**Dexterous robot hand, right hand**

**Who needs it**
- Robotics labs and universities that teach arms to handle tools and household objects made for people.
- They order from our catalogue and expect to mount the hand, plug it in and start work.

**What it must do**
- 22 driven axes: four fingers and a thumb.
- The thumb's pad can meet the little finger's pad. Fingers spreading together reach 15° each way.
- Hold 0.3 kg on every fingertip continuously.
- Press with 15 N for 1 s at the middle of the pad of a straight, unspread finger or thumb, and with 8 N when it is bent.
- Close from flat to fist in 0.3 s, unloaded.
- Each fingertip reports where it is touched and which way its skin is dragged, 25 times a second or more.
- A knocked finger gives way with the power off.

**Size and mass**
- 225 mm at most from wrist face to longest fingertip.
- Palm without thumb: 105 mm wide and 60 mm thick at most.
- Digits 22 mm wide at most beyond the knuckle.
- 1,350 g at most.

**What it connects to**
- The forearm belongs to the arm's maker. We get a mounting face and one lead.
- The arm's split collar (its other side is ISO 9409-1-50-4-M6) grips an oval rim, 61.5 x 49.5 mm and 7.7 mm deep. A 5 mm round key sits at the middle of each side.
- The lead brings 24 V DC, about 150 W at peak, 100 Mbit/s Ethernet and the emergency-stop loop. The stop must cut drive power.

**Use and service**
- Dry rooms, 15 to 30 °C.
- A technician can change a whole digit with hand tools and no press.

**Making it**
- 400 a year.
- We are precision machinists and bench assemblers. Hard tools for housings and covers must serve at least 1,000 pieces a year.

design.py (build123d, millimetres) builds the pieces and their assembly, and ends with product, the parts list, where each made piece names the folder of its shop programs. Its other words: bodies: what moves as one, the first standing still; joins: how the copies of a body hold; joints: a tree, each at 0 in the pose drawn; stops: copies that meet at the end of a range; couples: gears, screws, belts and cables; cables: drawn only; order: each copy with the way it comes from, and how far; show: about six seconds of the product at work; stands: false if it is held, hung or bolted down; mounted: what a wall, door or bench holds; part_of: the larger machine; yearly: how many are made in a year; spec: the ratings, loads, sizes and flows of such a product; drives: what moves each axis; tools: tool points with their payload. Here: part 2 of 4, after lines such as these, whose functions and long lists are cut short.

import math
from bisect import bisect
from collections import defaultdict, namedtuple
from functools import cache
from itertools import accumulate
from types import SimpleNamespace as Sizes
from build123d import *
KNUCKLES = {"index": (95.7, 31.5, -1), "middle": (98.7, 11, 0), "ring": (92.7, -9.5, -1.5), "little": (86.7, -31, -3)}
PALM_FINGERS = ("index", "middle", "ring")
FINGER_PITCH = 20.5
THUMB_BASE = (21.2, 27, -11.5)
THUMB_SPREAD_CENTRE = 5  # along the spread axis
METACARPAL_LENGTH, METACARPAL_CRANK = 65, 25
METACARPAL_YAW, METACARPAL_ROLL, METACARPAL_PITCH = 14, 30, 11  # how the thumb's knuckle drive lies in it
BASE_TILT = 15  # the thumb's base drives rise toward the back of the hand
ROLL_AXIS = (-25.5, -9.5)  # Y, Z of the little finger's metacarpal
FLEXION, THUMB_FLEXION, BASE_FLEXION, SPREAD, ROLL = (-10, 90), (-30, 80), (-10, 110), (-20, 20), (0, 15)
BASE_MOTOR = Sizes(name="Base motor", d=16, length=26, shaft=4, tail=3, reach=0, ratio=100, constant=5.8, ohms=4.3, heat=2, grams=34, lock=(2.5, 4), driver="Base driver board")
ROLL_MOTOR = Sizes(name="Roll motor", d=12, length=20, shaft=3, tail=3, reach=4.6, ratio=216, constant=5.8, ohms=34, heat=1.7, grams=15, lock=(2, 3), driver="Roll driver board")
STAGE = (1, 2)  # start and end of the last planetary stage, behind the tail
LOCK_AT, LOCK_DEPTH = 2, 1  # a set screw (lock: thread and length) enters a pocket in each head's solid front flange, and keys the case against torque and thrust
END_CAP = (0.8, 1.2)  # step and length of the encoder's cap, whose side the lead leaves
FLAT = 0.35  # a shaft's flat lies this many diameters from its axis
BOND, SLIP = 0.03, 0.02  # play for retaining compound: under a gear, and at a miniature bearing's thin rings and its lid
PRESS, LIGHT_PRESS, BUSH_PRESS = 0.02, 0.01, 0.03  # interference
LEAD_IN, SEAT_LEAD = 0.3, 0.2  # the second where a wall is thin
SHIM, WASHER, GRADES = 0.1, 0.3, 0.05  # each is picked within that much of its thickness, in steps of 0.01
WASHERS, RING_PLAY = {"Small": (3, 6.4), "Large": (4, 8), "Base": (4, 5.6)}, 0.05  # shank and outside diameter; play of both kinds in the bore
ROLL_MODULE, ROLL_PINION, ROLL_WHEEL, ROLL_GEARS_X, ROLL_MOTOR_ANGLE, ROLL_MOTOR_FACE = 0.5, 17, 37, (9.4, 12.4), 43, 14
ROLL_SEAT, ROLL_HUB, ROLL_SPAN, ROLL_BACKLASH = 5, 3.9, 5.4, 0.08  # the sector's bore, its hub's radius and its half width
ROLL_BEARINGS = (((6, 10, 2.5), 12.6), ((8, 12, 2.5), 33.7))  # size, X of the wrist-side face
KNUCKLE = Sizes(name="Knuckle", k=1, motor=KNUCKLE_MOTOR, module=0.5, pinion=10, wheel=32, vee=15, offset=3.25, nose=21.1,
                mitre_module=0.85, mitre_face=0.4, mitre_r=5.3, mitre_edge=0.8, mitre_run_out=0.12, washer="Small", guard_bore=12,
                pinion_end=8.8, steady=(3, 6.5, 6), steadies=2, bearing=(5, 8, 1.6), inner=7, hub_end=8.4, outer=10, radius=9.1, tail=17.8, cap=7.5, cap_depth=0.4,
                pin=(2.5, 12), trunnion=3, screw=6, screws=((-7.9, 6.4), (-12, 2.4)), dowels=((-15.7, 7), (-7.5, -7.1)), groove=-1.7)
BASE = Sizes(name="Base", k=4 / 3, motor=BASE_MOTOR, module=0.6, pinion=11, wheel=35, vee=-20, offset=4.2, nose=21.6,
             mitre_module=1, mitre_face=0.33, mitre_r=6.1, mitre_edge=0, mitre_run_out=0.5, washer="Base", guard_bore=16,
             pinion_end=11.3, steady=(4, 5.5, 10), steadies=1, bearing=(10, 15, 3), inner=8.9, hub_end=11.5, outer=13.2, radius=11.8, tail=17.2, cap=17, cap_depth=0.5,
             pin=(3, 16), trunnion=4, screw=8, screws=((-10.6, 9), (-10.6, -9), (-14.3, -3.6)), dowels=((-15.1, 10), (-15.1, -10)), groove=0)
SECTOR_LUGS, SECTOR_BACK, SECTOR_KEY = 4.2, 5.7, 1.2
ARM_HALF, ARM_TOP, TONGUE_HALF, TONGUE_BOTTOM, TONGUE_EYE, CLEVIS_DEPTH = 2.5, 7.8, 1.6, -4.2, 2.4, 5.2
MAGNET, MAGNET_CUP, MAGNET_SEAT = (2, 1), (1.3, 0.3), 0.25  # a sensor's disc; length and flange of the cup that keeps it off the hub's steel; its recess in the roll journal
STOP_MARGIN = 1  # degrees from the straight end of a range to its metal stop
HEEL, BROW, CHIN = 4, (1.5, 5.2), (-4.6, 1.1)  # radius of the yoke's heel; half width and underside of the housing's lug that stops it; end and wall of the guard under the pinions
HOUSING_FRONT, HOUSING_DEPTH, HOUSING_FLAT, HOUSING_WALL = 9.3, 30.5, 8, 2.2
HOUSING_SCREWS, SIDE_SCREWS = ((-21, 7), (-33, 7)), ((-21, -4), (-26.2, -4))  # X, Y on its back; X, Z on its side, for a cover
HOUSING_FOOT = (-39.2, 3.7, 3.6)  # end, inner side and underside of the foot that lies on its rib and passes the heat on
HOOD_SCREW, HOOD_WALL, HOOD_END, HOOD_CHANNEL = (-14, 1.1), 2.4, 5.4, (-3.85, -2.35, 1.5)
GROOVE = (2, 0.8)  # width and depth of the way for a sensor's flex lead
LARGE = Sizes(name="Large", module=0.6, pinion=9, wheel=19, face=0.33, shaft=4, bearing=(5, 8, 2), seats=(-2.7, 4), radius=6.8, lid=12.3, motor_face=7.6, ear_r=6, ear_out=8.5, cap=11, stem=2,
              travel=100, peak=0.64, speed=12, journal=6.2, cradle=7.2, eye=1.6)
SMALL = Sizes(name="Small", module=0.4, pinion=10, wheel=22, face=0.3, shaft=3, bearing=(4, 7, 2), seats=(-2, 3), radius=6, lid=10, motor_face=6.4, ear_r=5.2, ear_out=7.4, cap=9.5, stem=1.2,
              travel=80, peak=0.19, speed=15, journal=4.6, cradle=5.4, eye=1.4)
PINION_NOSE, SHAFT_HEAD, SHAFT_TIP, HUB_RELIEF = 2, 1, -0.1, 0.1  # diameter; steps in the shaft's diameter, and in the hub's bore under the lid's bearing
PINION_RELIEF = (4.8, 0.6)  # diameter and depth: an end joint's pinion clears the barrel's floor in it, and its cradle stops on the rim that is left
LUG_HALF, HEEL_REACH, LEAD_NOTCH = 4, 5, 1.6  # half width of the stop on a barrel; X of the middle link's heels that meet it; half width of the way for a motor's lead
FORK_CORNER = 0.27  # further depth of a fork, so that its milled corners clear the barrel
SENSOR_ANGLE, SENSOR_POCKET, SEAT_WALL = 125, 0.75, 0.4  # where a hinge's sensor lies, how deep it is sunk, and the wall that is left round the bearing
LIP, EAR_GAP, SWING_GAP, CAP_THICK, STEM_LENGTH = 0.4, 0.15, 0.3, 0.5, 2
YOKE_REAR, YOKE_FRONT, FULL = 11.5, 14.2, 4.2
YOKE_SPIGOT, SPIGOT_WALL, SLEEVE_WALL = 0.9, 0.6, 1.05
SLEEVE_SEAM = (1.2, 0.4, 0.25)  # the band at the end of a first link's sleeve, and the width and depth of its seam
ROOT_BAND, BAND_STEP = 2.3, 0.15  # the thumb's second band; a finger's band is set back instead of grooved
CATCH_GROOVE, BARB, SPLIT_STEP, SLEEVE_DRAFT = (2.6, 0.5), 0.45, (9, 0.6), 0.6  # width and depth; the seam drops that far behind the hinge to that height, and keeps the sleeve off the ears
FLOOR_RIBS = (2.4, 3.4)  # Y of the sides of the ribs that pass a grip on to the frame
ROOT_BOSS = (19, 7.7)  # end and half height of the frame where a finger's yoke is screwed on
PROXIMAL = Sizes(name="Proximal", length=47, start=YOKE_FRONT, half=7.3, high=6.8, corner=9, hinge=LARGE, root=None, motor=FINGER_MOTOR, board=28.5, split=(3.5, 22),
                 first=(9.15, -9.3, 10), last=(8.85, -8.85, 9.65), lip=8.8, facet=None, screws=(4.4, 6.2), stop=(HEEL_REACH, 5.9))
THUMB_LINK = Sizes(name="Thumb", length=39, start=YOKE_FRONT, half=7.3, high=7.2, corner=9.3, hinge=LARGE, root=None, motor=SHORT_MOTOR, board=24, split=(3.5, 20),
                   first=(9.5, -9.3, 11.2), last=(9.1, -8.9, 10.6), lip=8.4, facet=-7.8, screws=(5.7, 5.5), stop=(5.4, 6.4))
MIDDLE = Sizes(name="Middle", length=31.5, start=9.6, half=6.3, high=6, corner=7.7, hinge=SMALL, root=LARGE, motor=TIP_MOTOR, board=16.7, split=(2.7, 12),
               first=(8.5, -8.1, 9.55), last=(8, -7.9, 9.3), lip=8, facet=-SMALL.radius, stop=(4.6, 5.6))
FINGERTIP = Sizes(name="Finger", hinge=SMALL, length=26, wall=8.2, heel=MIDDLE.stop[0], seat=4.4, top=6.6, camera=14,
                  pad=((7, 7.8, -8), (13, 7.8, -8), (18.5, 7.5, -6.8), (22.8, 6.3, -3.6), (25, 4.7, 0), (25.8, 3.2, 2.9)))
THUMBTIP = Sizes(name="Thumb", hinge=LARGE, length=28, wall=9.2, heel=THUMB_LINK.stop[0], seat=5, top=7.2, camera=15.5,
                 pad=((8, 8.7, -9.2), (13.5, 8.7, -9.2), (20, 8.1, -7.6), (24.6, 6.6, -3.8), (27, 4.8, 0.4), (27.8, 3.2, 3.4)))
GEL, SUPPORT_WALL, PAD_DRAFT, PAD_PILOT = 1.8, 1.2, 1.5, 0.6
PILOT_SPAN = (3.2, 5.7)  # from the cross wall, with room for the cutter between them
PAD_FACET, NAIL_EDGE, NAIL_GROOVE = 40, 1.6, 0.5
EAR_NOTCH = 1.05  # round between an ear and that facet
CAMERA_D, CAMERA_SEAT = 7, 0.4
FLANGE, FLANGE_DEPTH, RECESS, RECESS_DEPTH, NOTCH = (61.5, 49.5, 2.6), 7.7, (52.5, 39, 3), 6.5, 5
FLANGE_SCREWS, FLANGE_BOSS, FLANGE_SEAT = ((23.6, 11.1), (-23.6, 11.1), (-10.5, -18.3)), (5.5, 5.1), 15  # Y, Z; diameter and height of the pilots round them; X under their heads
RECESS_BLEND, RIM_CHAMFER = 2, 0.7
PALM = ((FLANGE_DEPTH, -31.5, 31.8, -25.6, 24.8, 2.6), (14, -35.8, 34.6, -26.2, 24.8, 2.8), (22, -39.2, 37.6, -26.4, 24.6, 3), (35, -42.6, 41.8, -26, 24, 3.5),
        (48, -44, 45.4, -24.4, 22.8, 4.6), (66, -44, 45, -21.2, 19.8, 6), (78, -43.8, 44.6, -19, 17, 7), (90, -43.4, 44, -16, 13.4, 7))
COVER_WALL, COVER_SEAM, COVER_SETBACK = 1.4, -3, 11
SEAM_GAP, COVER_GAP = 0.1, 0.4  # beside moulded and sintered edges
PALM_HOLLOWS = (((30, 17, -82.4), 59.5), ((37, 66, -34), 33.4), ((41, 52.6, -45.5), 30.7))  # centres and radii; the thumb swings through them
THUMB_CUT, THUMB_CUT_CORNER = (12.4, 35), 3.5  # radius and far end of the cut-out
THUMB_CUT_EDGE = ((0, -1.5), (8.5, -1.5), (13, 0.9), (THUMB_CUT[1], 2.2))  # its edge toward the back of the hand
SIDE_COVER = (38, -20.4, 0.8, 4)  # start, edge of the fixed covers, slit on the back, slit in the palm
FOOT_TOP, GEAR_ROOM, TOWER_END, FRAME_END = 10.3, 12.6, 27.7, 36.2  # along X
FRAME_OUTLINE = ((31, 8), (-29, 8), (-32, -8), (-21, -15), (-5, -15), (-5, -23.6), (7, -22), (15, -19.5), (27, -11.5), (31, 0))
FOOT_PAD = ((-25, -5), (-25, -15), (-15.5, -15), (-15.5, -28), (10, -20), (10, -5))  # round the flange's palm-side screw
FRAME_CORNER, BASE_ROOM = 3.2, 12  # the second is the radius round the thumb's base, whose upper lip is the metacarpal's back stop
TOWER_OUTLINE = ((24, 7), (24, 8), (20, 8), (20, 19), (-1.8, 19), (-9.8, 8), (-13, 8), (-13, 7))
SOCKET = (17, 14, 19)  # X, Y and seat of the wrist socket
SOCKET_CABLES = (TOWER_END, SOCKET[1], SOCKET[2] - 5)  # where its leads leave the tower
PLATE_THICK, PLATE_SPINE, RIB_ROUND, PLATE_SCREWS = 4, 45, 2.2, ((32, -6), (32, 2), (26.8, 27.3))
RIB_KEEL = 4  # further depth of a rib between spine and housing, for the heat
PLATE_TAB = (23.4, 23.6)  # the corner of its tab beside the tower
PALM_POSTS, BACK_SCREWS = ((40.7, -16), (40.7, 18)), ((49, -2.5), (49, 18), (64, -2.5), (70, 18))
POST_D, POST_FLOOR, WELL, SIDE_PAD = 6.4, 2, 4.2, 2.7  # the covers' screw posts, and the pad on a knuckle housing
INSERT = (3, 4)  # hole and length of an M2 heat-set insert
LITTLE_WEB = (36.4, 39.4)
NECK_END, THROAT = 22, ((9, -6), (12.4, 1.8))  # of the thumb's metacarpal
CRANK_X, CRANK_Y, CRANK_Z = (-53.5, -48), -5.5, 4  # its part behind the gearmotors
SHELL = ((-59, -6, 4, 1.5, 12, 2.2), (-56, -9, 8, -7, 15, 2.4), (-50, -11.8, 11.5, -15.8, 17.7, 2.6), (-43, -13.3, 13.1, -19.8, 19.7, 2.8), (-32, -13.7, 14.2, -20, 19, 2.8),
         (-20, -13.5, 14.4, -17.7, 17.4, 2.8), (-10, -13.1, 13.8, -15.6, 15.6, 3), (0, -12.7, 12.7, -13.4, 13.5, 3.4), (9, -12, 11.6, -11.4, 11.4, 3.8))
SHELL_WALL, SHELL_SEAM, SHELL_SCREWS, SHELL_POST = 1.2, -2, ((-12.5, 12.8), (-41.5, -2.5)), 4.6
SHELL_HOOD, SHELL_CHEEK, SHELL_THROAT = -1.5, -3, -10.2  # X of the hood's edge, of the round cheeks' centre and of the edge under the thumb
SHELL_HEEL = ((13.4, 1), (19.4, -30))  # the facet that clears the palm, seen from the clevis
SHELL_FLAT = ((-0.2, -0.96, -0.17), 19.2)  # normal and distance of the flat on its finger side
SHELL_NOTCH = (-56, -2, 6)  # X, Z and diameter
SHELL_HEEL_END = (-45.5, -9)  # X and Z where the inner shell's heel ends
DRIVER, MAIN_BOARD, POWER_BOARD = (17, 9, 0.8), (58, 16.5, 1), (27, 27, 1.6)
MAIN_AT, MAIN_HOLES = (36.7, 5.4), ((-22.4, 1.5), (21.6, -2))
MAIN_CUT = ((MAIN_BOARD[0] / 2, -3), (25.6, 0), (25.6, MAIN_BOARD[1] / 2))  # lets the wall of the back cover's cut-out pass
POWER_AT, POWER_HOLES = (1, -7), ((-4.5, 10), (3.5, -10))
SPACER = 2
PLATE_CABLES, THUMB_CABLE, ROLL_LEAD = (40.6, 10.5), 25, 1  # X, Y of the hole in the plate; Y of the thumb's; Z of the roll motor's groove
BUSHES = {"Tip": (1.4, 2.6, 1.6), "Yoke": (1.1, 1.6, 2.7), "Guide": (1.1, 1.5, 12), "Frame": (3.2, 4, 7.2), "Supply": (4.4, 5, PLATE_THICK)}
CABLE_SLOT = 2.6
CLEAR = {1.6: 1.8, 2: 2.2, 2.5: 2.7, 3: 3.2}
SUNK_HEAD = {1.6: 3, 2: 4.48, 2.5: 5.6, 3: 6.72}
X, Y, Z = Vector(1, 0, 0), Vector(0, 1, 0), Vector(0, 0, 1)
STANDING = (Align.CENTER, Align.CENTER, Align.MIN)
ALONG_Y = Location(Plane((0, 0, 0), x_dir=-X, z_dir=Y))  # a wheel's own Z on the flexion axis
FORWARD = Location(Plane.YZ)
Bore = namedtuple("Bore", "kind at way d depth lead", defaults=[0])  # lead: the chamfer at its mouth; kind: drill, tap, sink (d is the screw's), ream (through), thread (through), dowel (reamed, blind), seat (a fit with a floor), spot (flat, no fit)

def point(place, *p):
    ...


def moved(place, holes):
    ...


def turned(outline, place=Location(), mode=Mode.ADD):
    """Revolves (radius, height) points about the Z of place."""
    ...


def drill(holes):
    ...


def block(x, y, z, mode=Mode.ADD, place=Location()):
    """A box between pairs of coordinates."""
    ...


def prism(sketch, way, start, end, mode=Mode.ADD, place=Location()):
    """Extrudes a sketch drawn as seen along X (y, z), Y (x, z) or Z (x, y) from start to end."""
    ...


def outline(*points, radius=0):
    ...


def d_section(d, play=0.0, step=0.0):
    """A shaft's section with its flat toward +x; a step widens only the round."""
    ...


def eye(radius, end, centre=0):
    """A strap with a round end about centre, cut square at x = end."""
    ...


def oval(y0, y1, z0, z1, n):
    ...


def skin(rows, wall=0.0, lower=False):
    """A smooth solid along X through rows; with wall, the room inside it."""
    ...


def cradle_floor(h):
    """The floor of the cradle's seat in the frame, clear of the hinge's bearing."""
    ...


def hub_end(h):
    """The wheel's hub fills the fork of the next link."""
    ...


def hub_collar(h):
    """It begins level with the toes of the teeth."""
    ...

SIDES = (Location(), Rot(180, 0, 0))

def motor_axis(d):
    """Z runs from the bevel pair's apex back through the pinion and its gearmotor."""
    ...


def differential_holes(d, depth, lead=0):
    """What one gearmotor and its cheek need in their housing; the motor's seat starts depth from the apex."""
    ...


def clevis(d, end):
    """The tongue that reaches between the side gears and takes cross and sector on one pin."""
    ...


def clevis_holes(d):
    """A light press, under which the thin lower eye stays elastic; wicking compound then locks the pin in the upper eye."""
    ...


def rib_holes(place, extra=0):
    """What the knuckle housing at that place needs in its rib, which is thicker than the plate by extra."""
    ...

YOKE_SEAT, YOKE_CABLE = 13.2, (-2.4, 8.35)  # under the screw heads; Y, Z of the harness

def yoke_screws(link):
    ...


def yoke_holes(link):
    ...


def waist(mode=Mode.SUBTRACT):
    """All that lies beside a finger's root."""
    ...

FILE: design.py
def yoke(link, back, bored=True):
    """The root of a digit: the band before its sleeve, sloped behind to clear the cheeks when it spreads.
    Its heel is round about the spread pin, and meets the housing's stop at any spread once the digit is bent back beyond that angle."""
    (half, bottom, top), lean = link.first, math.radians(FLEXION[0] - back)
    edge, heel = YOKE_REAR + (half + 0.5 - 4.2) * math.tan(math.radians(SPREAD[1])), lambda z: ((HEEL - z * math.sin(lean)) / math.cos(lean), z)
    with BuildPart() as p:
        turned([(0, SECTOR_BACK), heel(SECTOR_BACK), heel(ARM_TOP), (0, ARM_TOP)])
        block((-2 * HEEL, 0), (-ARM_HALF, ARM_HALF), (0, top), Mode.INTERSECT)
        prism(oval(-half, half, bottom, top, FULL), X, YOKE_REAR, YOKE_FRONT)
        for s in (1, -1):
            prism(outline((YOKE_REAR, s * 4.2), (edge, s * (half + 0.5)), (YOKE_REAR, s * (half + 0.5))), Z, bottom - 1, top + 1, Mode.SUBTRACT)
        if link is PROXIMAL:
            waist()
        with Locations(Pos(YOKE_FRONT, 0, 0) * FORWARD):
            Cylinder((link.motor.d - 2 * SLIP) / 2, YOKE_SPIGOT, align=STANDING)
        block((YOKE_FRONT, 20), (-LEAD_NOTCH, LEAD_NOTCH), (0, top), Mode.SUBTRACT)
        slot = BUSHES["Yoke"][0] / 2
        block((YOKE_REAR, YOKE_FRONT), (YOKE_CABLE[0] - slot, YOKE_CABLE[0] + slot), (YOKE_CABLE[1], top + 1), Mode.SUBTRACT)
        clevis(KNUCKLE, YOKE_REAR)
        if bored:
            drill(yoke_holes(link))
    return p.part


def make_yoke(bored=True):
    return yoke(PROXIMAL, FLEXION[0], bored)


def make_thumb_yoke(bored=True):
    return yoke(THUMB_LINK, THUMB_FLEXION[0] + METACARPAL_PITCH, bored)


def barrel_sides(h):
    """The barrel is set back on its -Y side, where sensor and harness lie."""
    return h.seats[0] - h.bearing[2] - LIP, h.seats[1] + h.bearing[2] + LIP


def swing_line(h, reach, z):
    """How far behind a hinge a link must end at height z, to clear an edge that lies reach from the next link's axis."""
    over = math.radians(max(h.travel - 90, 0))
    return (reach + SWING_GAP) / math.cos(over) - min(z, 0) * math.tan(over)


def ears(h, profile, bored):
    """The fork that straddles the barrel before it; the holes have the shaft's flat, and the one on +Y takes its head."""
    inside, root = barrel_sides(h)[1] + EAR_GAP, lambda z: swing_line(h, h.radius + FORK_CORNER, z)
    prism(profile, Y, -h.ear_out, h.ear_out)
    prism(outline((-10, -10), (root(-10), -10), (root(0), 0), (root(0), 10), (-10, 10)), Y, -inside, inside, Mode.SUBTRACT)
    mouth = [(LEAD_IN - h.ear_r, inside), (-h.ear_r - 1, inside + LEAD_IN + 1)]
    prism(outline(*mouth, *[(x, -y) for x, y in mouth[::-1]]), Z, -5, 5, Mode.SUBTRACT)
    if bored:
        prism(d_section(h.shaft, -PRESS, SHAFT_TIP), Z, -h.ear_out, 0, Mode.SUBTRACT, ALONG_Y)
        prism(d_section(h.shaft, -PRESS, SHAFT_HEAD), Z, 0, h.ear_out, Mode.SUBTRACT, ALONG_Y)


def sleeve_screw(link):
    return link.length - link.hinge.motor_face + 1.9


def set_screw(link):
    """Z points out of the palm-side corner, over the gearhead."""
    return Pos(link.length - link.hinge.motor_face - LOCK_AT, 0, 0) * Rot(-132, 0, 0)


def frame_holes(link):
    h, end = link.hinge, link.length
    near, far = barrel_sides(h)
    face, mouth = end - h.motor_face, HEEL_REACH if link.root else link.start
    holes = [Bore("seat", (mouth, 0, 0), X, link.motor.d, face - mouth), Bore("seat", (face, 0, 0), X, h.cradle, h.motor_face - cradle_floor(h)),
             Bore("spot", (face, 0, 0), X, WASHERS[h.name][1] + 0.2, WASHER + GRADES),
             Bore("seat", (end, far, 0), -Y, h.lid, far - h.seats[1], SEAT_LEAD), Bore("spot", (end, far, 0), -Y, h.lid - 0.5, far - h.seats[0]),
             Bore("seat", (end, h.seats[0], 0), -Y, h.bearing[1] + SLIP, h.bearing[2], SEAT_LEAD), Bore("spot", (end, h.seats[0], 0), -Y, h.bearing[1] - 1, h.seats[0] - near),
             Bore("tap", (sleeve_screw(link), 0, link.high), -Z, 1.6, 4.3), *moved(set_screw(link), [Bore("tap", (0, 0, link.corner), -Z, 2, 4)])]
    if not link.root:
        holes += [Bore("tap", (link.start, y, z), X, 1.6, 3.6) for y, z in yoke_screws(link)]
    if h is SMALL:
        holes += [Bore("spot", (end - cradle_floor(h), 0, 0), X, *PINION_RELIEF)]
    return holes


def sensor_pocket(h):
    """Seen from the side, about the hinge: the corner of the barrel that is sunk, so that the flex's coil passes over the sensor."""
    a, rear, top = math.radians(SENSOR_ANGLE), -swing_line(h, h.ear_r, 0), h.radius + 5
    return outline((rear, (cradle_floor(h) - rear * math.cos(a)) / math.sin(a)), ((cradle_floor(h) - top * math.sin(a)) / math.cos(a), top), (rear, top), radius=1.05)


def sleeve_draft(link, x):
    """What a drafted face has gained at x, counted from the step in the seam."""
    return (x - link.length + SPLIT_STEP[0]) * math.tan(math.radians(SLEEVE_DRAFT))


def catch_edge(link, x, side, play=0.0):
    """A point on the upper or lower edge of the groove for the beads, which tapers with their draft."""
    return x, link.split[0] + side * (CATCH_GROOVE[0] / 2 + sleeve_draft(link, x) - play)


def link_frame(link, bored=True):
    """A tube for the gearmotor that ends in the barrel of the next hinge; a lug on the barrel stops the next link when it is straight."""
    h, end, (stop, stop_top) = link.hinge, link.length, link.stop
    near, far = barrel_sides(h)
    face = [(v.X, v.Z) for v in (point(Pos(end, 0, 0) * Rot(0, -STOP_MARGIN, 0), stop, 0, z) for z in (0, stop_top))]
    with BuildPart() as p:
        prism(outline((link.start, -link.high), (end - swing_line(h, h.ear_r, -link.high), -link.high), (end - swing_line(h, h.ear_r, 0), 0),
                      (end - swing_line(h, h.ear_r, 0), link.high), (link.start, link.high)), Y, -link.half, link.half)
        if link is PROXIMAL:
            block((link.start, ROOT_BOSS[0]), (-link.half, link.half), (-ROOT_BOSS[1], ROOT_BOSS[1]))
            waist()
        with Locations(FORWARD):
            Cylinder(link.corner, end, align=STANDING, mode=Mode.INTERSECT)
        prism(eye(h.radius, end - h.motor_face - 1, end), Y, near, far)
        prism(outline((end, 0), *face, (face[1][0] - 2 * (h.radius - face[1][1]), h.radius), (end, h.radius)), Y, -LUG_HALF, LUG_HALF)
        prism(Pos(end, 0) * sensor_pocket(h), Y, near, near + SENSOR_POCKET, Mode.SUBTRACT)
        groove = outline(*[catch_edge(link, x, side) for x, side in ((link.split[1] - 1.1, -1), (end - 3, -1), (end - 3, 1), (link.split[1] - 1.1, 1))], radius=1.05)
        for y in (link.half - CATCH_GROOVE[1], -link.half):
            prism(groove, Y, y, y + CATCH_GROOVE[1], Mode.SUBTRACT)
        if link.root:
            ears(link.root, eye(link.root.ear_r, link.start), bored)
            for s in (1, -1):
                block((HEEL_REACH, link.start), (s * LEAD_NOTCH, s * LUG_HALF), (link.motor.d / 2, link.root.ear_r))
        else:
            block((link.start, link.start + 1), (-LEAD_NOTCH, LEAD_NOTCH), (0, link.corner), Mode.SUBTRACT)
        if bored:
            drill(frame_holes(link))
            mouth, rise = h.lid / 2 + SEAT_LEAD, link.half - far  # the lid's lead-in runs on into the step beside it
            turned([(0, 0), (mouth, 0), (mouth + rise, rise), (0, rise)], Pos(end, far, 0) * ALONG_Y, Mode.SUBTRACT)
    return p.part


def sleeve_rows(link):
    h = link.hinge
    (w0, b0, t0), (w1, b1, t1) = link.first, link.last
    x0, x1 = link.start, link.length - h.motor_face
    row = lambda x, top=None: (x, -(w := w0 + (w1 - w0) * (f := (x - x0) / (x1 - x0))), w, b0 + (b1 - b0) * f, top or t0 + (t1 - t0) * f, FULL)
    return row(-1 if link.root else x0 - 1), row((x0 + x1) / 2), row(x1), row(link.length + 1, link.lip)


def sleeve_start(link):
    """Its rear edge, seen from the side, from the palm side up; over a hinge it has a lip."""
    h = link.root
    if not h:
        return [(link.start + SEAM_GAP, -30), (link.start + SEAM_GAP, 30)]
    return [(link.start + 1.6, -30), (link.start + 1.6, -9), (link.start + SEAM_GAP, -2), (link.start + SEAM_GAP, h.ear_r + 0.1), (0.5, h.radius + 0.3), (0.5, 30)]


def sleeve_end(link):
    """What is cut from its front: room for the ears over their whole swing, and before a fingertip a facet that clears its pad."""
    h, end = link.hinge, link.length
    edge = lambda z: (end - swing_line(h, h.ear_r, z) - 0.1, z)
    below = [edge(link.facet), (edge(link.facet)[0] - (30 + link.facet) * math.tan(math.radians(PAD_FACET)), -30)] if link.facet else [edge(-30)]
    with BuildSketch() as s:
        with BuildLine():
            arc = CenterArc((end, 0), end - edge(0)[0], 100, 80)
            Polyline(arc @ 1, *below, (end + 30, -30), (end + 30, 30), ((arc @ 0).X, 30), arc @ 0)
        make_face()
    return s.sketch


def above_seam(link, gap):
    """Seen from the side: the cover's share, which begins that gap beyond the seam."""
    drop = link.length - SPLIT_STEP[0] + gap
    seam = [(x, z + gap - sleeve_draft(link, x)) for x, z in ((-40, link.split[0]), (drop, link.split[0]), (drop, SPLIT_STEP[1]), (90, SPLIT_STEP[1]))]
    return outline(*seam, (90, 40), (-40, 40))


def sleeve_room(link):
    """The inside, less the beads, the floor's ribs, and the two ribs that the screw draws onto the frame."""
    x, (seam, rear), drop, end = sleeve_screw(link) - 0.6, link.split, link.length - SPLIT_STEP[0], link.length + 2
    edge, tip, flare = lambda at, side: catch_edge(link, at, side, SLIP), lambda at: link.half - BARB - sleeve_draft(link, at), sleeve_draft(link, end) - sleeve_draft(link, rear)
    with BuildPart() as p:
        add(skin(sleeve_rows(link), SLEEVE_WALL))
        with BuildPart(mode=Mode.SUBTRACT):
            prism(outline(edge(rear, -1), edge(drop, -1), (drop, seam + SEAM_GAP / 2), (end, seam + SEAM_GAP / 2 - sleeve_draft(link, end)), edge(end, 1), edge(rear, 1)), Y, -12, 12)
            prism(outline((0, -tip(0)), (end, -tip(end)), (end, tip(end)), (0, tip(0))), Z, 0, 12, Mode.SUBTRACT)
        for s in (1, -1):
            prism(outline((x, s * 1.1), (end, s * 1), (end, s * 2.3), (x, s * 2.2)), Z, link.hinge.radius + 0.03, 12, Mode.SUBTRACT)
            prism(outline((rear, s * FLOOR_RIBS[0]), (end, s * (FLOOR_RIBS[0] - flare)), (end, s * (FLOOR_RIBS[1] + flare)), (rear, s * FLOOR_RIBS[1])), Z, -12, -link.high - SLIP, Mode.SUBTRACT)
    return p.part


def sleeve_top(link):
    """Height of the screw's head, a little under the skin."""
    return round(link.last[2] - 0.4 * (link.last[2] - link.lip), 2)


def link_skin(link):
    """The whole skin of a link, before it is split."""
    band, width, depth = SLEEVE_SEAM
    with BuildPart() as p:
        add(skin(sleeve_rows(link)))
        add(sleeve_room(link), mode=Mode.SUBTRACT)
        prism(outline(*sleeve_start(link), (-30, 30), (-30, -30)), Y, -30, 30, Mode.SUBTRACT)
        prism(sleeve_end(link), Y, -30, 30, Mode.SUBTRACT)
        if link is PROXIMAL:
            waist()
        if link is THUMB_LINK:
            with BuildPart(mode=Mode.SUBTRACT):
                prism(sleeve_end(link), Y, -30, 30, place=Pos(-band - width, 0, 0))
                prism(sleeve_end(link), Y, -30, 30, Mode.SUBTRACT, Pos(-band, 0, 0))
                block((link.start + ROOT_BAND, link.start + ROOT_BAND + width), (-30, 30), (-30, 30))
                add(skin(sleeve_rows(link), depth), mode=Mode.SUBTRACT)
    return p.part


def sleeve(link):
    """Snaps on from the palm side, led in by the frame's round corners; a blade in the seam lifts its beads out."""
    with BuildPart() as p:
        add(link_skin(link))
        prism(above_seam(link, -SEAM_GAP / 2), Y, -30, 30, Mode.SUBTRACT)
        if link is PROXIMAL:
            with BuildPart(mode=Mode.SUBTRACT):
                prism(sleeve_end(link), Y, -30, 30, place=Pos(-SLEEVE_SEAM[0], 0, 0))
                add(skin(sleeve_rows(link), BAND_STEP), mode=Mode.SUBTRACT)
    return p.part


def link_cover(link, bored=True):
    """Lies over the driver and its plugs, and comes off with the digit whole."""
    with BuildPart() as p:
        add(link_skin(link))
        prism(above_seam(link, SEAM_GAP / 2), Y, -30, 30, Mode.INTERSECT)
        if bored:
            head, r = SUNK_HEAD[1.6] / 2, CLEAR[1.6] / 2
            turned([(0, 1), (head + 1, 1), (r, r - head), (r, -4), (0, -4)], Pos(sleeve_screw(link), 0, sleeve_top(link)), Mode.SUBTRACT)
    return p.part


def shaft_outline(h):
    """Its tip passes the first ear and the hub freely, a short land is tight under the wheel's disc, and its head stops on the hub's end."""
    tip, land, head = ((h.shaft + step) / 2 for step in (SHAFT_TIP, 0, SHAFT_HEAD))
    start, shoulder = hub_collar(h), hub_end(h)
    return [(0, -h.ear_out), (tip - LEAD_IN, -h.ear_out), (tip, LEAD_IN - h.ear_out), (tip, start - LEAD_IN), (land, start), (land, shoulder),
            (head - 0.1, shoulder), (head, shoulder + LEAD_IN), (head, h.ear_out), (0, h.ear_out)]


def hinge_shaft(h):
    with BuildPart() as p:
        turned(shaft_outline(h))
        block((FLAT * h.shaft, 5), (-5, 5), (-10, 10), Mode.SUBTRACT)
        drill([Bore("drill", (0, 0, s * h.ear_out), Z * -s, h.stem, STEM_LENGTH + 0.5) for s in (1, -1)])
    return p.part


def cap_outline(h):
    r = (h.stem - BOND) / 2
    return [(0, -STEM_LENGTH), (r - 0.2, -STEM_LENGTH), (r, 0.2 - STEM_LENGTH), (r, 0), (h.cap / 2, 0), (h.cap / 2, CAP_THICK - 0.2), (h.cap / 2 - 0.2, CAP_THICK), (0, CAP_THICK)]


def hinge_cap(h):
    with BuildPart() as p:
        turned(cap_outline(h))
    return p.part


def hinge_lid(h):
    """Closes the barrel, and carries the bearing behind the wheel."""
    r, seat, width = (h.lid - SLIP) / 2, (h.bearing[1] + SLIP) / 2, h.bearing[2]
    with BuildPart() as p:
        turned([(seat, 0), (r - 0.1, 0), (r, LEAD_IN), (r, width + LIP), (seat - 0.5, width + LIP), (seat - 0.5, width), (seat, width)])
    return p.part


def make_proximal_frame(bored=True):
    return link_frame(PROXIMAL, bored)


def make_thumb_frame(bored=True):
    return link_frame(THUMB_LINK, bored)


def make_middle_frame(bored=True):
    return link_frame(MIDDLE, bored)


def make_proximal_sleeve():
    return sleeve(PROXIMAL)


def make_proximal_cover(bored=True):
    return link_cover(PROXIMAL, bored)


def make_thumb_sleeve():
    return sleeve(THUMB_LINK)


def make_thumb_cover(bored=True):
    return link_cover(THUMB_LINK, bored)


def make_middle_sleeve():
    return sleeve(MIDDLE)


def make_middle_cover(bored=True):
    return link_cover(MIDDLE, bored)


def make_large_shaft():
    return hinge_shaft(LARGE)


def make_small_shaft():
    return hinge_shaft(SMALL)


def make_large_cap():
    return hinge_cap(LARGE)


def make_small_cap():
    return hinge_cap(SMALL)


def make_large_lid():
    return hinge_lid(LARGE)


def make_small_lid():
    return hinge_lid(SMALL)


# ---------------------------------------------------------------- fingertips
def tip_cable(t):
    return barrel_sides(t.hinge)[0] + 0.3, 2.2


def tip_holes(t):
    return [Bore("drill", (t.hinge.radius, *tip_cable(t)), X, BUSHES["Tip"][1], t.wall - t.hinge.radius + 0.2), Bore("spot", (t.camera, 0, t.seat - PAD_PILOT), Z, CAMERA_D + 0.1, CAMERA_SEAT + PAD_PILOT)]


def nail_outline(t):
    half, end = t.pad[0][1], t.length
    side = [(x, w) for x, w, _ in t.pad[1:]]
    with BuildSketch() as s:
        with BuildLine():
            Spline(*side, (end + 0.4, 0), *[(x, -w) for x, w in side[::-1]], tangents=((1, 0), (-1, 0)))
            Polyline((side[0][0], -half), (t.heel, -half), (t.heel, half), side[0])
        make_face()
    return s.sketch


def tip_ear(t):
    """Seen from the side: round, on a strap whose lower edge carries on the pad's facet."""
    r = t.hinge.ear_r
    with BuildSketch() as s:
        Circle(r)
        add(outline((0, 0), (t.wall - r * math.tan(math.radians(PAD_FACET)), 0), (t.wall, -r), (t.wall, r), (0, r)))
        fillet([v for v in s.vertices() if -r < v.Y < -0.1 and v.X < t.wall], EAR_NOTCH)
    return s.sketch

def tip_housing(t, bored=True):
    """Ears, a cross wall and the nail plate that carries camera and pad; a pilot on it enters the pad's support, and its heel meets the stop."""
    h, half = t.hinge, t.pad[0][1]
    with BuildPart() as nail:
        prism(nail_outline(t), Z, t.seat, t.top)
        fillet([e for e in nail.edges().group_by(Axis.Z)[-1] if e.center().X > h.radius], NAIL_EDGE)
        chamfer([e for e in nail.edges().group_by(Axis.Z)[0] if e.center().X > h.radius], NAIL_GROOVE)
    with BuildSketch() as gusset:  # flush with nail and pad, round the hinge's cap
        add(outline((t.heel, 0), (t.wall, 0), (t.wall, t.seat + NAIL_GROOVE), (t.heel, t.seat + NAIL_GROOVE)))
        Circle(h.ear_r, mode=Mode.SUBTRACT)
    with BuildPart() as p:
        ears(h, tip_ear(t), bored)
        add(nail.part)
        for side in (h.ear_out, -half):
            prism(gusset.sketch, Y, side, side + half - h.ear_out)
        pilot = half - GEL - SUPPORT_WALL - 0.15
        block([t.wall + x for x in PILOT_SPAN], (-pilot, pilot), (t.seat - PAD_PILOT, t.seat))
        if bored:
            drill(tip_holes(t))
    return p.part


def pad_body(t, inset=0.0):
    """The pad's form, or one that lies inset under it."""
    first, last = t.pad[1][0], t.pad[-1][0]
    along = lambda x: max(x - first, 0) / (last - first)
    return skin(tuple((x - inset * along(x), inset * (1 - 0.3 * along(x) ** 4) - w, w - inset * (1 - 0.3 * along(x) ** 4), t.seat + (z - t.seat) * (1 - inset / (t.seat - t.pad[0][2])), t.seat, 3.6)
                      for x, w, z in t.pad), lower=True)


def pad_facet(t, inset, below):
    """A point of the facet that clears the link before the pad, that far below the foot of the drafted rear face."""
    a = math.radians(PAD_FACET)
    knee = -t.hinge.ear_r + inset / math.sin(a)
    return t.wall + (t.seat - knee) * math.tan(math.radians(PAD_DRAFT)) + below * math.tan(a), knee - below


def pad_rear(t, inset=0.0):
    """All that lies behind the pad."""
    return outline((0, 30), (t.wall, 30), (t.wall, t.seat), pad_facet(t, inset, 0), pad_facet(t, inset, 24), (0, -30))


def pad_solid(t, inset, rear):
    with BuildPart() as p:
        add(pad_body(t, inset))
        prism(pad_rear(t, rear), Y, -20, 20, Mode.SUBTRACT)
    return p.part


def pad_room(t, inset):
    """The hollow inset under the pad's skin, open toward the cross wall."""
    with BuildPart() as p:
        add(pad_body(t, inset))
        prism(outline(pad_facet(t, inset, -20), pad_facet(t, inset, 30), (-20, -30)), Y, -20, 20, Mode.SUBTRACT)
    return p.part


def touch_pad(t):
    with BuildPart() as p:
        add(pad_solid(t, 0, 0))
        add(pad_room(t, GEL), mode=Mode.SUBTRACT)
    return p.part


def pad_support(t):
    with BuildPart() as p:
        add(pad_solid(t, GEL, GEL))
        add(pad_room(t, GEL + SUPPORT_WALL), mode=Mode.SUBTRACT)
    return p.part


def make_finger_tip(bored=True):
    return tip_housing(FINGERTIP, bored)


def make_thumb_tip(bored=True):
    return tip_housing(THUMBTIP, bored)


def make_finger_pad():
    return touch_pad(FINGERTIP)


def make_thumb_pad():
    return touch_pad(THUMBTIP)


def make_finger_pad_support():
    return pad_support(FINGERTIP)


def make_thumb_pad_support():
    return pad_support(THUMBTIP)


# ---------------------------------------------------------------- palm
BASE_AT = Pos(*THUMB_BASE) * Rot(-BASE_TILT, 0, 0) * Rot(0, 0, 90)
THUMB_KNUCKLE = (Rot(0, 0, -METACARPAL_CRANK) * Pos(METACARPAL_LENGTH, 0, THUMB_SPREAD_CENTRE) * Rot(0, 0, -METACARPAL_YAW)
                 * Rot(-METACARPAL_ROLL, 0, 0) * Rot(0, -METACARPAL_PITCH, 0))  # seen from the metacarpal's clevis
ROLL_AT = Pos(0, *ROLL_AXIS) * FORWARD * Rot(0, 0, ROLL_MOTOR_ANGLE)  # Z along the hand, X toward the pinion
ROLL_MOTOR_AT = ROLL_AT * Pos(ROLL_MODULE * (ROLL_PINION + ROLL_WHEEL) / 2, 0, 0)
ROLL_SET_SCREW = point(ROLL_MOTOR_AT, 0, 0, ROLL_MOTOR_FACE + LOCK_AT)
BASE_SET_SCREWS = [point(BASE_AT * side * motor_axis(BASE), 0, 0, BASE.nose + LOCK_AT) for side in SIDES]
SOCKET_LOCK = Pos(SOCKET[0], TOWER_OUTLINE[3][0], SOCKET[2] - 2) * ALONG_Y  # the set screw that holds the wrist socket
RIB, RIB_END = (KNUCKLE.outer - 2 * KNUCKLE.offset + 0.2, KNUCKLE.outer + 0.3), -KNUCKLE.tail - 0.05  # beside a housing's upper motor
PLATE_TOP = HOUSING_FLAT + PLATE_THICK
MAIN_PLACE = Pos(*MAIN_AT, PLATE_TOP + SPACER) * Rot(0, 0, 90)
EDGE_TOP, EDGE_FOOT = FRAME_OUTLINE[1:3]
EDGE_PLACE = Location(Plane((0, (EDGE_TOP[0] + EDGE_FOOT[0]) / 2, 0), x_dir=X, z_dir=(0, EDGE_FOOT[1] - EDGE_TOP[1], EDGE_TOP[0] - EDGE_FOOT[0])))  # the frame's little-finger side
FRAME_DRIVERS = (Pos(25.5, -24.3, HOUSING_FLAT) * Rot(0, 0, 180), *(EDGE_PLACE * Pos(x, 0, 0) * Rot(0, 0, -90) for x in (21, 30.5)))
POWER_PLACE = Pos(FRAME_END + SPACER, *POWER_AT) * FORWARD


def wrist_oval(sizes, inset=0.0):
    w, h, n = sizes
    return oval(inset - w / 2, w / 2 - inset, inset - h / 2, h / 2 - inset, n)


def flange_holes():
    return [Bore("tap", (FLANGE_DEPTH + FLANGE_BOSS[1], y, z), -X, 3, 4.6) for y, z in FLANGE_SCREWS]


def make_wrist_flange(bored=True):
    """The arm's adapter, a split collar, clamps its rim and keys in the notches. Three tapped pilots stand in the palm frame."""
    r, height = (FLANGE_BOSS[0] - 2 * SLIP) / 2, FLANGE_BOSS[1]
    with BuildPart() as p:
        prism(wrist_oval(FLANGE), X, 0, FLANGE_DEPTH)
        chamfer(p.edges().group_by(Axis.X)[0], RIM_CHAMFER)
        with BuildSketch(Plane.YZ), Locations(*[(s * FLANGE[0] / 2, 0) for s in (1, -1)], *[(0, s * FLANGE[1] / 2) for s in (1, -1)]):
            Circle(NOTCH / 2)
        extrude(amount=FLANGE_DEPTH, mode=Mode.SUBTRACT)
        with BuildPart(mode=Mode.SUBTRACT) as recess:
            prism(wrist_oval(RECESS), X, 0, RECESS_DEPTH)
            fillet(recess.edges().group_by(Axis.X)[-1], RECESS_BLEND)
        for y, z in FLANGE_SCREWS:
            turned([(0, 0), (r, 0), (r, height), (0, height)], Pos(FLANGE_DEPTH, y, z) * FORWARD)
        if bored:
            drill(flange_holes())
    return p.part


def palm_frame_holes():
    holes = [h for side, depth in zip(SIDES, (66, 62)) for h in moved(BASE_AT * side, differential_holes(BASE, depth))]
    for at in BASE_SET_SCREWS:
        mouth = min(at.X + BASE_MOTOR.d / 2 + 4, FRAME_END)
        holes += [Bore("tap", (mouth, at.Y, at.Z), -X, 2.5, mouth - at.X - BASE_MOTOR.d / 2 + 0.8)] + [Bore("spot", (FRAME_END, at.Y, at.Z), -X, 3, FRAME_END - mouth)] * (mouth < FRAME_END)
    holes += moved(BASE_AT, [Bore("drill", (-BASE.tail - 1, THUMB_BASE[0] - FLANGE_DEPTH, 0), -Y, 2.5, FRAME_END - FLANGE_DEPTH)])  # sensor lead
    (rear, rear_x), (front, front_x) = ROLL_BEARINGS
    holes += moved(ROLL_AT, [Bore("seat", (0, 0, rear_x), Z, rear[1] + SLIP, rear[2], LEAD_IN), Bore("seat", (0, 0, FRAME_END), -Z, front[1] + SLIP, front[2], SEAT_LEAD), Bore("drill", (0, 0, FRAME_END), -Z, 8.5, FRAME_END - rear_x),
                             Bore("spot", (0, 0, FRAME_END), -Z, 10.5, front[2] + 0.5)])
    holes += moved(ROLL_MOTOR_AT, [Bore("seat", (0, 0, FRAME_END), -Z, ROLL_MOTOR.d, FRAME_END - ROLL_MOTOR_FACE, LEAD_IN), Bore("drill", (0, 0, GEAR_ROOM), Z, 4, 2)])
    holes += [Bore("tap", (ROLL_SET_SCREW.X, ROLL_SET_SCREW.Y, HOUSING_FLAT), -Z, 2, 3.2)]
    holes += [Bore("drill", (FLANGE_DEPTH, y, z), X, CLEAR[3], FLANGE_SEAT - FLANGE_DEPTH) for y, z in FLANGE_SCREWS]
    holes += [Bore("seat", (FLANGE_DEPTH, y, z), X, FLANGE_BOSS[0], FLANGE_BOSS[1] + 0.2, LEAD_IN) for y, z in FLANGE_SCREWS]
    holes += [Bore("tap", (x, y, HOUSING_FLAT), -Z, 3, 4.8) for x, y in PLATE_SCREWS]
    holes += moved(POWER_PLACE, [Bore("tap", (x, y, -SPACER), -Z, 2, 3.6) for x, y in POWER_HOLES])
    holes += [Bore("drill", (THUMB_BASE[0], THUMB_CABLE, HOUSING_FLAT), -Z, BUSHES["Frame"][1], 8.5)]
    return holes + [Bore("seat", SOCKET, -Z, 8, 6, LEAD_IN), *moved(SOCKET_LOCK, [Bore("tap", (0, 0, 0), -Z, 2, 2.8)]), Bore("drill", SOCKET_CABLES, -X, BUSHES["Supply"][1], TOWER_END - SOCKET[0])]


def make_palm_frame(bored=True):
    """The heel of the hand: it holds the thumb's two base drives and the little finger's roll, and spreads their heat."""
    motor = ROLL_MOTOR_AT.position
    with BuildPart() as p:
        with BuildSketch(Plane.YZ.offset(FOOT_TOP)):
            add(outline(*FRAME_OUTLINE, radius=FRAME_CORNER))
            with Locations(ROLL_AXIS):
                Circle(6.6)
        extrude(amount=FRAME_END - FOOT_TOP)
        with BuildSketch(Plane.YZ.offset(FOOT_TOP)) as tower:
            add(outline(*TOWER_OUTLINE))
            fillet(tower.vertices().group_by(Axis.Y)[1].sort_by(Axis.X)[1:3], FRAME_CORNER)
        extrude(amount=TOWER_END - FOOT_TOP)
        foot = Pos(0, -0.3) * wrist_oval((FLANGE[0], FLANGE[1] + 0.6, FLANGE[2]), COVER_WALL + 0.1)
        prism(foot, X, FLANGE_DEPTH, FOOT_TOP)
        with BuildSketch(Plane.YZ.offset(FOOT_TOP)):  # thicker over the flange's pilots
            add(outline((-40, 0), (40, 0), (40, SOCKET[2]), (-40, SOCKET[2])))
            add(outline(*FOOT_PAD, radius=FRAME_CORNER))
            add(foot, mode=Mode.INTERSECT)
        extrude(amount=FLANGE_SEAT - FOOT_TOP)
        block((SOCKET[0], TOWER_END), (SOCKET[1] - CABLE_SLOT / 2, SOCKET[1] + CABLE_SLOT / 2), (SOCKET_CABLES[2] + 1, SOCKET[2]), Mode.SUBTRACT)
        prism(outline((-40, -22), (-22, -22), (motor.Y + 6, motor.Z - 5), (motor.Y + 6, motor.Z + 6), (-40, motor.Z + 6), radius=4), X, FLANGE_DEPTH, GEAR_ROOM, Mode.SUBTRACT)
        prism(eye(BASE_ROOM, 30), Y, -30, 30, Mode.SUBTRACT, BASE_AT)
        for side in SIDES:
            with BuildSketch(mode=Mode.PRIVATE) as rebate:
                with Locations((0, BASE.radius + 0.4)):
                    Rectangle(2 * BASE.tail, 40, align=(Align.CENTER, Align.MAX))
                with Locations((1.1 - BASE.tail, BASE.radius - 0.7)):
                    Circle(1.8)
            prism(rebate.sketch, Y, BASE.inner, 30, Mode.SUBTRACT, BASE_AT * side)
        block((FRAME_END - GROOVE[1], FRAME_END), (-40, motor.Y), (ROLL_LEAD - GROOVE[0] / 2, ROLL_LEAD + GROOVE[0] / 2), Mode.SUBTRACT)
        if bored:
            drill(palm_frame_holes())
    return p.part


def plate_holes():
    holes = [Bore("sink", (x, y, PLATE_TOP), -Z, 3, PLATE_THICK) for x, y in PLATE_SCREWS]
    holes += [h for f in PALM_FINGERS for h in rib_holes(Pos(*KNUCKLES[f]), -KNUCKLES[f][2])]
    holes += [Bore("sink", (x, y, PLATE_TOP), -Z, 2, PLATE_THICK) for x, y in PALM_POSTS]
    holes += [Bore("tap", (x, y, PLATE_TOP), -Z, 2, PLATE_THICK + 0.8) for x, y in BACK_SCREWS] + [Bore("drill", (*PLATE_CABLES, PLATE_TOP), -Z, BUSHES["Supply"][1], PLATE_THICK)]
    return holes + moved(MAIN_PLACE, [Bore("thread", (x, y, -SPACER), -Z, 2, PLATE_THICK) for x, y in MAIN_HOLES])


def rib(x, y, start):
    """The plan of the arm that carries the knuckle housing at x, y."""
    with BuildSketch() as s:
        add(outline((start, y + RIB[0]), (x + RIB_END, y + RIB[0]), (x + RIB_END, y + RIB[1]), (start, y + RIB[1])))
        fillet(s.vertices().group_by(Axis.X)[-1], RIB_ROUND)
    return s.sketch


def make_knuckle_plate(bored=True):
    """A comb: each rib passes between two gearmotors and carries one knuckle housing."""
    first, last = KNUCKLES["ring"][1] - KNUCKLE.outer, KNUCKLES["index"][1] + RIB[1]
    rear, edge = TOWER_END + 0.1, FRAME_OUTLINE[0][0]
    with BuildPart() as p:
        with BuildSketch(Plane.XY.offset(HOUSING_FLAT)) as comb:
            add(outline((rear, first), (PLATE_SPINE, first), (PLATE_SPINE, last), (PLATE_SPINE - 3, last), (FRAME_END + 2, edge), (PLATE_TAB[0], edge), PLATE_TAB, (rear, PLATE_TAB[1])))
            for f in PALM_FINGERS:
                add(rib(*KNUCKLES[f][:2], PLATE_SPINE))
            fillet([v for v in comb.vertices() if round(v.X, 2) in (PLATE_SPINE, round(rear, 2)) and first + 1 < v.Y < last - 1], RIB_ROUND)
        extrude(amount=PLATE_THICK)
        for x, y, z in map(KNUCKLES.get, PALM_FINGERS):
            prism(rib(x, y, PLATE_SPINE), Z, HOUSING_FLAT + z, PLATE_TOP)
            block((PLATE_SPINE, x + HOUSING_FOOT[0] - 0.3), (y + RIB[0], y + RIB[1]), (HOUSING_FLAT + z - RIB_KEEL, HOUSING_FLAT + z))
        block((PLATE_CABLES[0], PLATE_SPINE), (PLATE_CABLES[1] - CABLE_SLOT / 2, PLATE_CABLES[1] + CABLE_SLOT / 2), (HOUSING_FLAT, PLATE_TOP), Mode.SUBTRACT)
        if bored:
            drill(plate_holes())
    return p.part


def little_holes():
    return rib_holes(Pos(*KNUCKLES["little"])) + [Bore("spot", (ROLL_GEARS_X[0], *ROLL_AXIS), X, MAGNET[0] + 0.1, MAGNET_SEAT)]


def journal_outline():
    (rear, rear_x), (front, front_x) = ROLL_BEARINGS
    small, large, waist = (rear[0] - SLIP) / 2, (front[0] - SLIP) / 2, (rear[0] + front[0]) / 4
    return [(small, ROLL_GEARS_X[1]), (small, rear_x + rear[2]), (waist, rear_x + rear[2]), (waist, front_x - 1.5), (large, front_x - 1), (large, FRAME_END), (large + 0.7, FRAME_END), (large + 0.7, LITTLE_WEB[0])]


def make_little_metacarpal(bored=True):
    """A crank: its journal runs in the palm frame, and its arm carries the little finger's knuckle housing."""
    x, y, z = KNUCKLES["little"]
    with BuildPart() as p:
        turned([(0, ROLL_GEARS_X[1]), *journal_outline(), (0, LITTLE_WEB[0])], ROLL_AT)
        prism(d_section(ROLL_SEAT), Z, *ROLL_GEARS_X, place=ROLL_AT)
        with BuildSketch(Plane.YZ.offset(LITTLE_WEB[0])):
            with Locations(ROLL_AXIS):
                Circle(5.5)
            add(outline((ROLL_AXIS[0] - 5.5, ROLL_AXIS[1]), (ROLL_AXIS[0] + 5.5, ROLL_AXIS[1]), (y + RIB[1], z + HOUSING_FLAT), (y + RIB[1], z + PLATE_TOP), (ROLL_AXIS[0] - 5.5, z + PLATE_TOP)))
        extrude(amount=LITTLE_WEB[1] - LITTLE_WEB[0])
        prism(rib(x, y, LITTLE_WEB[1]), Z, z + HOUSING_FLAT, z + PLATE_TOP)
        if bored:
            drill(little_holes())
    return p.part


def thumb_metacarpal_holes():
    return clevis_holes(BASE) + rib_holes(THUMB_KNUCKLE)


def make_thumb_metacarpal(bored=True):
    """Its clevis lies in the base differential; its arm bends round the upper gearmotor and carries the thumb's knuckle housing."""
    rear, front = CRANK_X
    with BuildPart() as arm:
        with BuildSketch(Plane.XY.offset(CRANK_Z)) as plan:
            add(outline((rear, CRANK_Y), (front, CRANK_Y), (front, RIB[0]), (RIB_END, RIB[0]), (RIB_END, RIB[1]), (HOUSING_SCREWS[1][0] - 3, RIB[1]), (front, RIB[1] - 3), (rear, 0)))
            fillet([v for v in plan.vertices() if v.Y > CRANK_Y + 1], RIB_ROUND)
        extrude(amount=PLATE_TOP - CRANK_Z)
        block((HOUSING_FOOT[0] - 0.3, 0), (0, 20), (0, HOUSING_FLAT), Mode.SUBTRACT)
    with BuildPart() as p:
        clevis(BASE, NECK_END)
        prism(outline(*THROAT, (NECK_END, THROAT[1][1]), (NECK_END, THROAT[0][1])), Y, -5, 5, Mode.SUBTRACT)
        block((-80, front), (-30, 30), (-30, PLATE_TOP), Mode.INTERSECT, THUMB_KNUCKLE)
        add(THUMB_KNUCKLE * arm.part)
        if bored:
            drill(thumb_metacarpal_holes())
    return p.part


# ---------------------------------------------------------------- covers
def cover_front(inset=0.0):
    """All beyond the covers' front edge, which follows the knuckles, seen from the back."""
    edge = [(KNUCKLES[f][0] - COVER_SETBACK - inset, KNUCKLES[f][1] + y) for f, y in
            (("little", -30), ("little", 11), ("ring", -2), ("ring", 10), ("middle", -2), ("middle", 5), ("index", -10), ("index", 30))]
    return outline(*edge, (120, edge[-1][1]), (120, edge[0][1]))


def hollows(wall):
    for centre, radius in PALM_HOLLOWS:
        with Locations(Pos(*centre) * FORWARD):
            Sphere(radius + wall, mode=Mode.SUBTRACT)


@cache
def palm_shell():
    """The whole skin of the palm, before it is cut into covers."""
    with BuildPart() as room:
        add(skin(PALM, COVER_WALL))
        hollows(COVER_WALL)
        prism(cover_front(COVER_WALL), Z, -40, 40, Mode.SUBTRACT)
        # the walls of the thumb's cut-out
        far = THUMB_CUT[1] + COVER_WALL
        block((THUMB_CUT[1] - 1, far), (THUMB_BASE[1] - 5, 60), (-40, COVER_SEAM), Mode.SUBTRACT)
        prism(outline(*[(x + COVER_WALL, z + COVER_WALL + 0.4) for x, z in THUMB_CUT_EDGE], (far, -10), (0, -10)), Y, FRAME_OUTLINE[0][0] + 0.4, 60, Mode.SUBTRACT)
    with BuildPart() as p:
        add(skin(PALM))
        hollows(0)
        prism(cover_front(), Z, -40, 40, Mode.SUBTRACT)
        add(room.part, mode=Mode.SUBTRACT)
        with Locations(Pos(0, *THUMB_BASE[1:]) * FORWARD):
            Cylinder(*THUMB_CUT, align=STANDING, mode=Mode.SUBTRACT)
        with BuildSketch(mode=Mode.PRIVATE) as cut_out:
            add(outline(*THUMB_CUT_EDGE, (THUMB_CUT[1], -40), (0, -40)))
            fillet(cut_out.vertices().sort_by(Axis.Y)[-1], THUMB_CUT_CORNER)
        prism(cut_out.sketch, Y, THUMB_BASE[1] - 3, 60, Mode.SUBTRACT)
        block((-12, -2), (-BASE.outer - COVER_GAP, 20), (-BASE.radius - COVER_GAP, 0), Mode.SUBTRACT, BASE_AT)
        for x, y, z in KNUCKLES.values():
            block((x - KNUCKLE.tail - 5, x), (y - FINGER_PITCH / 2 - 0.2, y + FINGER_PITCH / 2 + 0.2), (z - KNUCKLE.radius - 0.4, z + KNUCKLE.radius + HOOD_WALL + 0.4), Mode.SUBTRACT)
    return p.part


def posts(places, start, end, d):
    """Round posts along Z that end inside the palm's wall."""
    with BuildPart() as p:
        with Locations(*[(x, y, min(start, end)) for x, y in places]):
            Cylinder(d / 2, abs(end - start), align=STANDING)
        add(skin(PALM, COVER_WALL / 2), mode=Mode.INTERSECT)
        hollows(COVER_WALL / 2)
    return p.part


def side_pad(place=Location(), mode=Mode.ADD):
    """Where a cover bears on the side of a knuckle housing."""
    (x0, z), (x1, _) = SIDE_SCREWS
    block((x1 - 3, x0 + 3), (-KNUCKLE.outer - SIDE_PAD, -KNUCKLE.outer), (z - 3, z + 3), mode, place)


def side_holes(place=Location()):
    drill(moved(place, [Bore(kind, (x, -KNUCKLE.outer - SIDE_PAD, z), way, d, SIDE_PAD) for x, z in SIDE_SCREWS for kind, way, d in (("sink", Y, 2), ("spot", -Y, SUNK_HEAD[2] + 0.1))]))


def screw_wells(places, foot):
    drill([Bore("spot", (x, y, foot + up), Z, d, 30) for x, y in places for up, d in ((0, CLEAR[2] + 0.2), (POST_FLOOR, WELL))])


def make_palm_cover():
    start, edge, *_ = SIDE_COVER
    with BuildPart() as p:
        add(palm_shell())
        block((0, 120), (-60, 60), (COVER_SEAM, 40), Mode.SUBTRACT)
        block((start, 120), (-60, edge), (-40, 40), Mode.SUBTRACT)
        add(posts(PALM_POSTS, -40, HOUSING_FLAT, POST_D))
        drill([Bore("spot", (x, y, HOUSING_FLAT), -Z, INSERT[0], INSERT[1] + 1.5) for x, y in PALM_POSTS])
    return p.part


def make_back_cover():
    start, edge, *_ = SIDE_COVER
    with BuildPart() as p:
        add(palm_shell())
        block((0, 120), (-60, 60), (-40, COVER_SEAM + COVER_GAP), Mode.SUBTRACT)
        block((start, 120), (-60, edge), (-40, 40), Mode.SUBTRACT)
        add(posts(BACK_SCREWS, PLATE_TOP, 40, POST_D))
        screw_wells(BACK_SCREWS, PLATE_TOP)
        drill([Bore("spot", SOCKET, Z, 10.6, 20)])
    return p.part


def make_side_cover():
    """The edge of the palm that rolls with the little finger; the slits let it."""
    start, edge, back_slit, palm_slit = SIDE_COVER
    knuckle = Pos(*KNUCKLES["little"])
    with BuildPart() as p:
        add(palm_shell())
        side_pad(knuckle)
        prism(outline((-60, -40), (edge - palm_slit, -40), (edge - palm_slit, 0), (edge - back_slit, 0), (edge - back_slit, 40), (-60, 40)), X, start + back_slit, 120, Mode.INTERSECT)
        side_holes(knuckle)
    return p.part


def shell_flat(wall):
    normal, distance = SHELL_FLAT
    block((-80, 80), (-80, 80), (distance - wall, 80), Mode.SUBTRACT, Location(Plane((0, 0, 0), z_dir=normal)))


@cache
def thumb_shell():
    """The whole skin of the thumb's metacarpal, about the thumb's knuckle."""
    d, neck = KNUCKLE, THUMB_KNUCKLE.inverse()
    heel = outline(*SHELL_HEEL, (0, SHELL_HEEL[1][1]), (0, SHELL_HEEL[0][1]))
    with BuildPart() as room:
        add(skin(SHELL, SHELL_WALL))
        shell_flat(SHELL_WALL)
        block((-70, SHELL[0][0] + SHELL_WALL), (-30, 30), (-30, 30), Mode.SUBTRACT)
        side_pad(mode=Mode.SUBTRACT)
        prism(heel, Y, -40, 40, Mode.SUBTRACT, neck * Pos(SHELL_WALL, 0, -1))
        with Locations(*[Pos(x, 0, z) * ALONG_Y for x, z in SHELL_SCREWS]):
            Cylinder(SHELL_POST / 2, 40, mode=Mode.SUBTRACT)
            with Locations((0, 0, SHELL_SEAM - 11)):  # thicker round the screw's head
                Cylinder(SHELL_POST / 2 + 0.5, 20, mode=Mode.SUBTRACT)
    with BuildPart() as p:
        add(skin(SHELL))
        shell_flat(0)
        add(room.part, mode=Mode.SUBTRACT)
        prism(heel, Y, -40, 40, Mode.SUBTRACT, neck)
        for angle in SPREAD:  # room for the base's cheeks and the palm
            with Locations(neck * Rot(0, 0, angle) * ALONG_Y):
                Cylinder(THUMB_CUT[0] + (1 if angle > 0 else -0.3), 60, mode=Mode.SUBTRACT)
        block((0, 17), (-ARM_HALF * BASE.k - 1.4, ARM_HALF * BASE.k + 0.5), (THROAT[1][1] - 0.5, ARM_TOP * BASE.k + 1.3), Mode.SUBTRACT, neck)
        with BuildSketch(mode=Mode.PRIVATE) as mouth:  # room for the thumb's swing, between two round cheeks
            add(outline((SHELL_THROAT, -30), (30, -30), (30, 30), (SHELL_HOOD, 30), (SHELL_HOOD, 0), (SHELL_THROAT, 0)))
            add(eye(d.radius + 0.1, -20, SHELL_CHEEK), mode=Mode.SUBTRACT)
        prism(mouth.sketch, Y, -30, 30, Mode.SUBTRACT)
        prism(Pos(0, SHELL_NOTCH[1]) * eye(SHELL_NOTCH[2] / 2, -70, SHELL_NOTCH[0]), Y, 0, 30, Mode.SUBTRACT)
    return p.part


def make_thumb_outer_shell():
    with BuildPart() as p:
        add(thumb_shell())
        block((-80, 30), (-40, SHELL_SEAM), (-50, 50), Mode.SUBTRACT)
        drill([Bore("spot", (x, SHELL_SEAM, z), Y, INSERT[0], INSERT[1] + 0.6) for x, z in SHELL_SCREWS])
    return p.part


def make_thumb_inner_shell():
    with BuildPart() as p:
        add(thumb_shell())
        block((-80, 30), (SHELL_SEAM, 40), (-50, 50), Mode.SUBTRACT)
        block((-70, CRANK_X[1] - 2), (-8, 0), (CRANK_Z - 2.5, PLATE_TOP + 1.9), Mode.SUBTRACT)
        block((-70, CRANK_X[1] + 0.3), (-20, -8), (PLATE_TOP - 2, PLATE_TOP + 1.9), Mode.SUBTRACT)  # lets the digit come off its dowels
        block((-70, SHELL_HEEL_END[0]), (-30, 0), (SHELL_HEEL_END[1], CRANK_Z - 2.5), Mode.SUBTRACT)
        block((SHELL_THROAT, 30), (-30, 0), (-30, 1 - KNUCKLE.radius), Mode.SUBTRACT)  # room for the yoke's screws at full spread
        block((-KNUCKLE.tail, SHELL_HOOD), (HOOD_CHANNEL[0] - 0.15, 0), (KNUCKLE.radius, KNUCKLE.radius + HOOD_CHANNEL[2] + 0.1), Mode.SUBTRACT)  # over the harness's guide
        side_holes()
        drill([Bore("spot", (x, SHELL_SEAM - y, z), -Y, d, 30) for x, z in SHELL_SCREWS for y, d in ((0, CLEAR[2] + 0.2), (POST_FLOOR, 4))])
    return p.part


# ---------------------------------------------------------------- boards
def board_corners(sizes, cut=()):
    """cut: the points that replace the corner on +x, +y."""
    w, h = sizes[0] / 2, sizes[1] / 2
    return [(-w, h), (-w, -h), (w, -h), *(cut or [(w, h)])]


def board(sizes, holes=(), cut=()):
    with BuildPart() as p:
        with BuildSketch():
            add(outline(*board_corners(sizes, cut)))
            if holes:
                with Locations(*holes):
                    Circle(CLEAR[2] / 2, mode=Mode.SUBTRACT)
        extrude(amount=sizes[2])
    return p.part


def make_driver_board():
    return board(DRIVER)


def make_main_board():
    return board(MAIN_BOARD, MAIN_HOLES, MAIN_CUT)


def make_power_board():
    return board(POWER_BOARD, POWER_HOLES)


# ---------------------------------------------------------------- bought parts
def carrier_radius(m):
    return m.shaft / 2 + (0 if m.reach else 1)


def make_motor(m):
    """The case: its face at z = 0, its body toward +z, the pocket for its set screw on +x."""
    r, (step, cap), room = (m.d - SLIP) / 2, END_CAP, carrier_radius(m) + 0.02
    with BuildPart() as p:
        turned([(0, m.tail + STAGE[1] + SLIP), (room, m.tail + STAGE[1] + SLIP), (room, 0), (r - LEAD_IN, 0), (r, LEAD_IN), (r, m.length - cap), (r - step, m.length - cap), (r - step, m.length), (0, m.length)])
        drill([Bore("spot", (m.d / 2, 0, LOCK_AT), -X, m.lock[0] + 0.05, LOCK_DEPTH)])
    return p.part
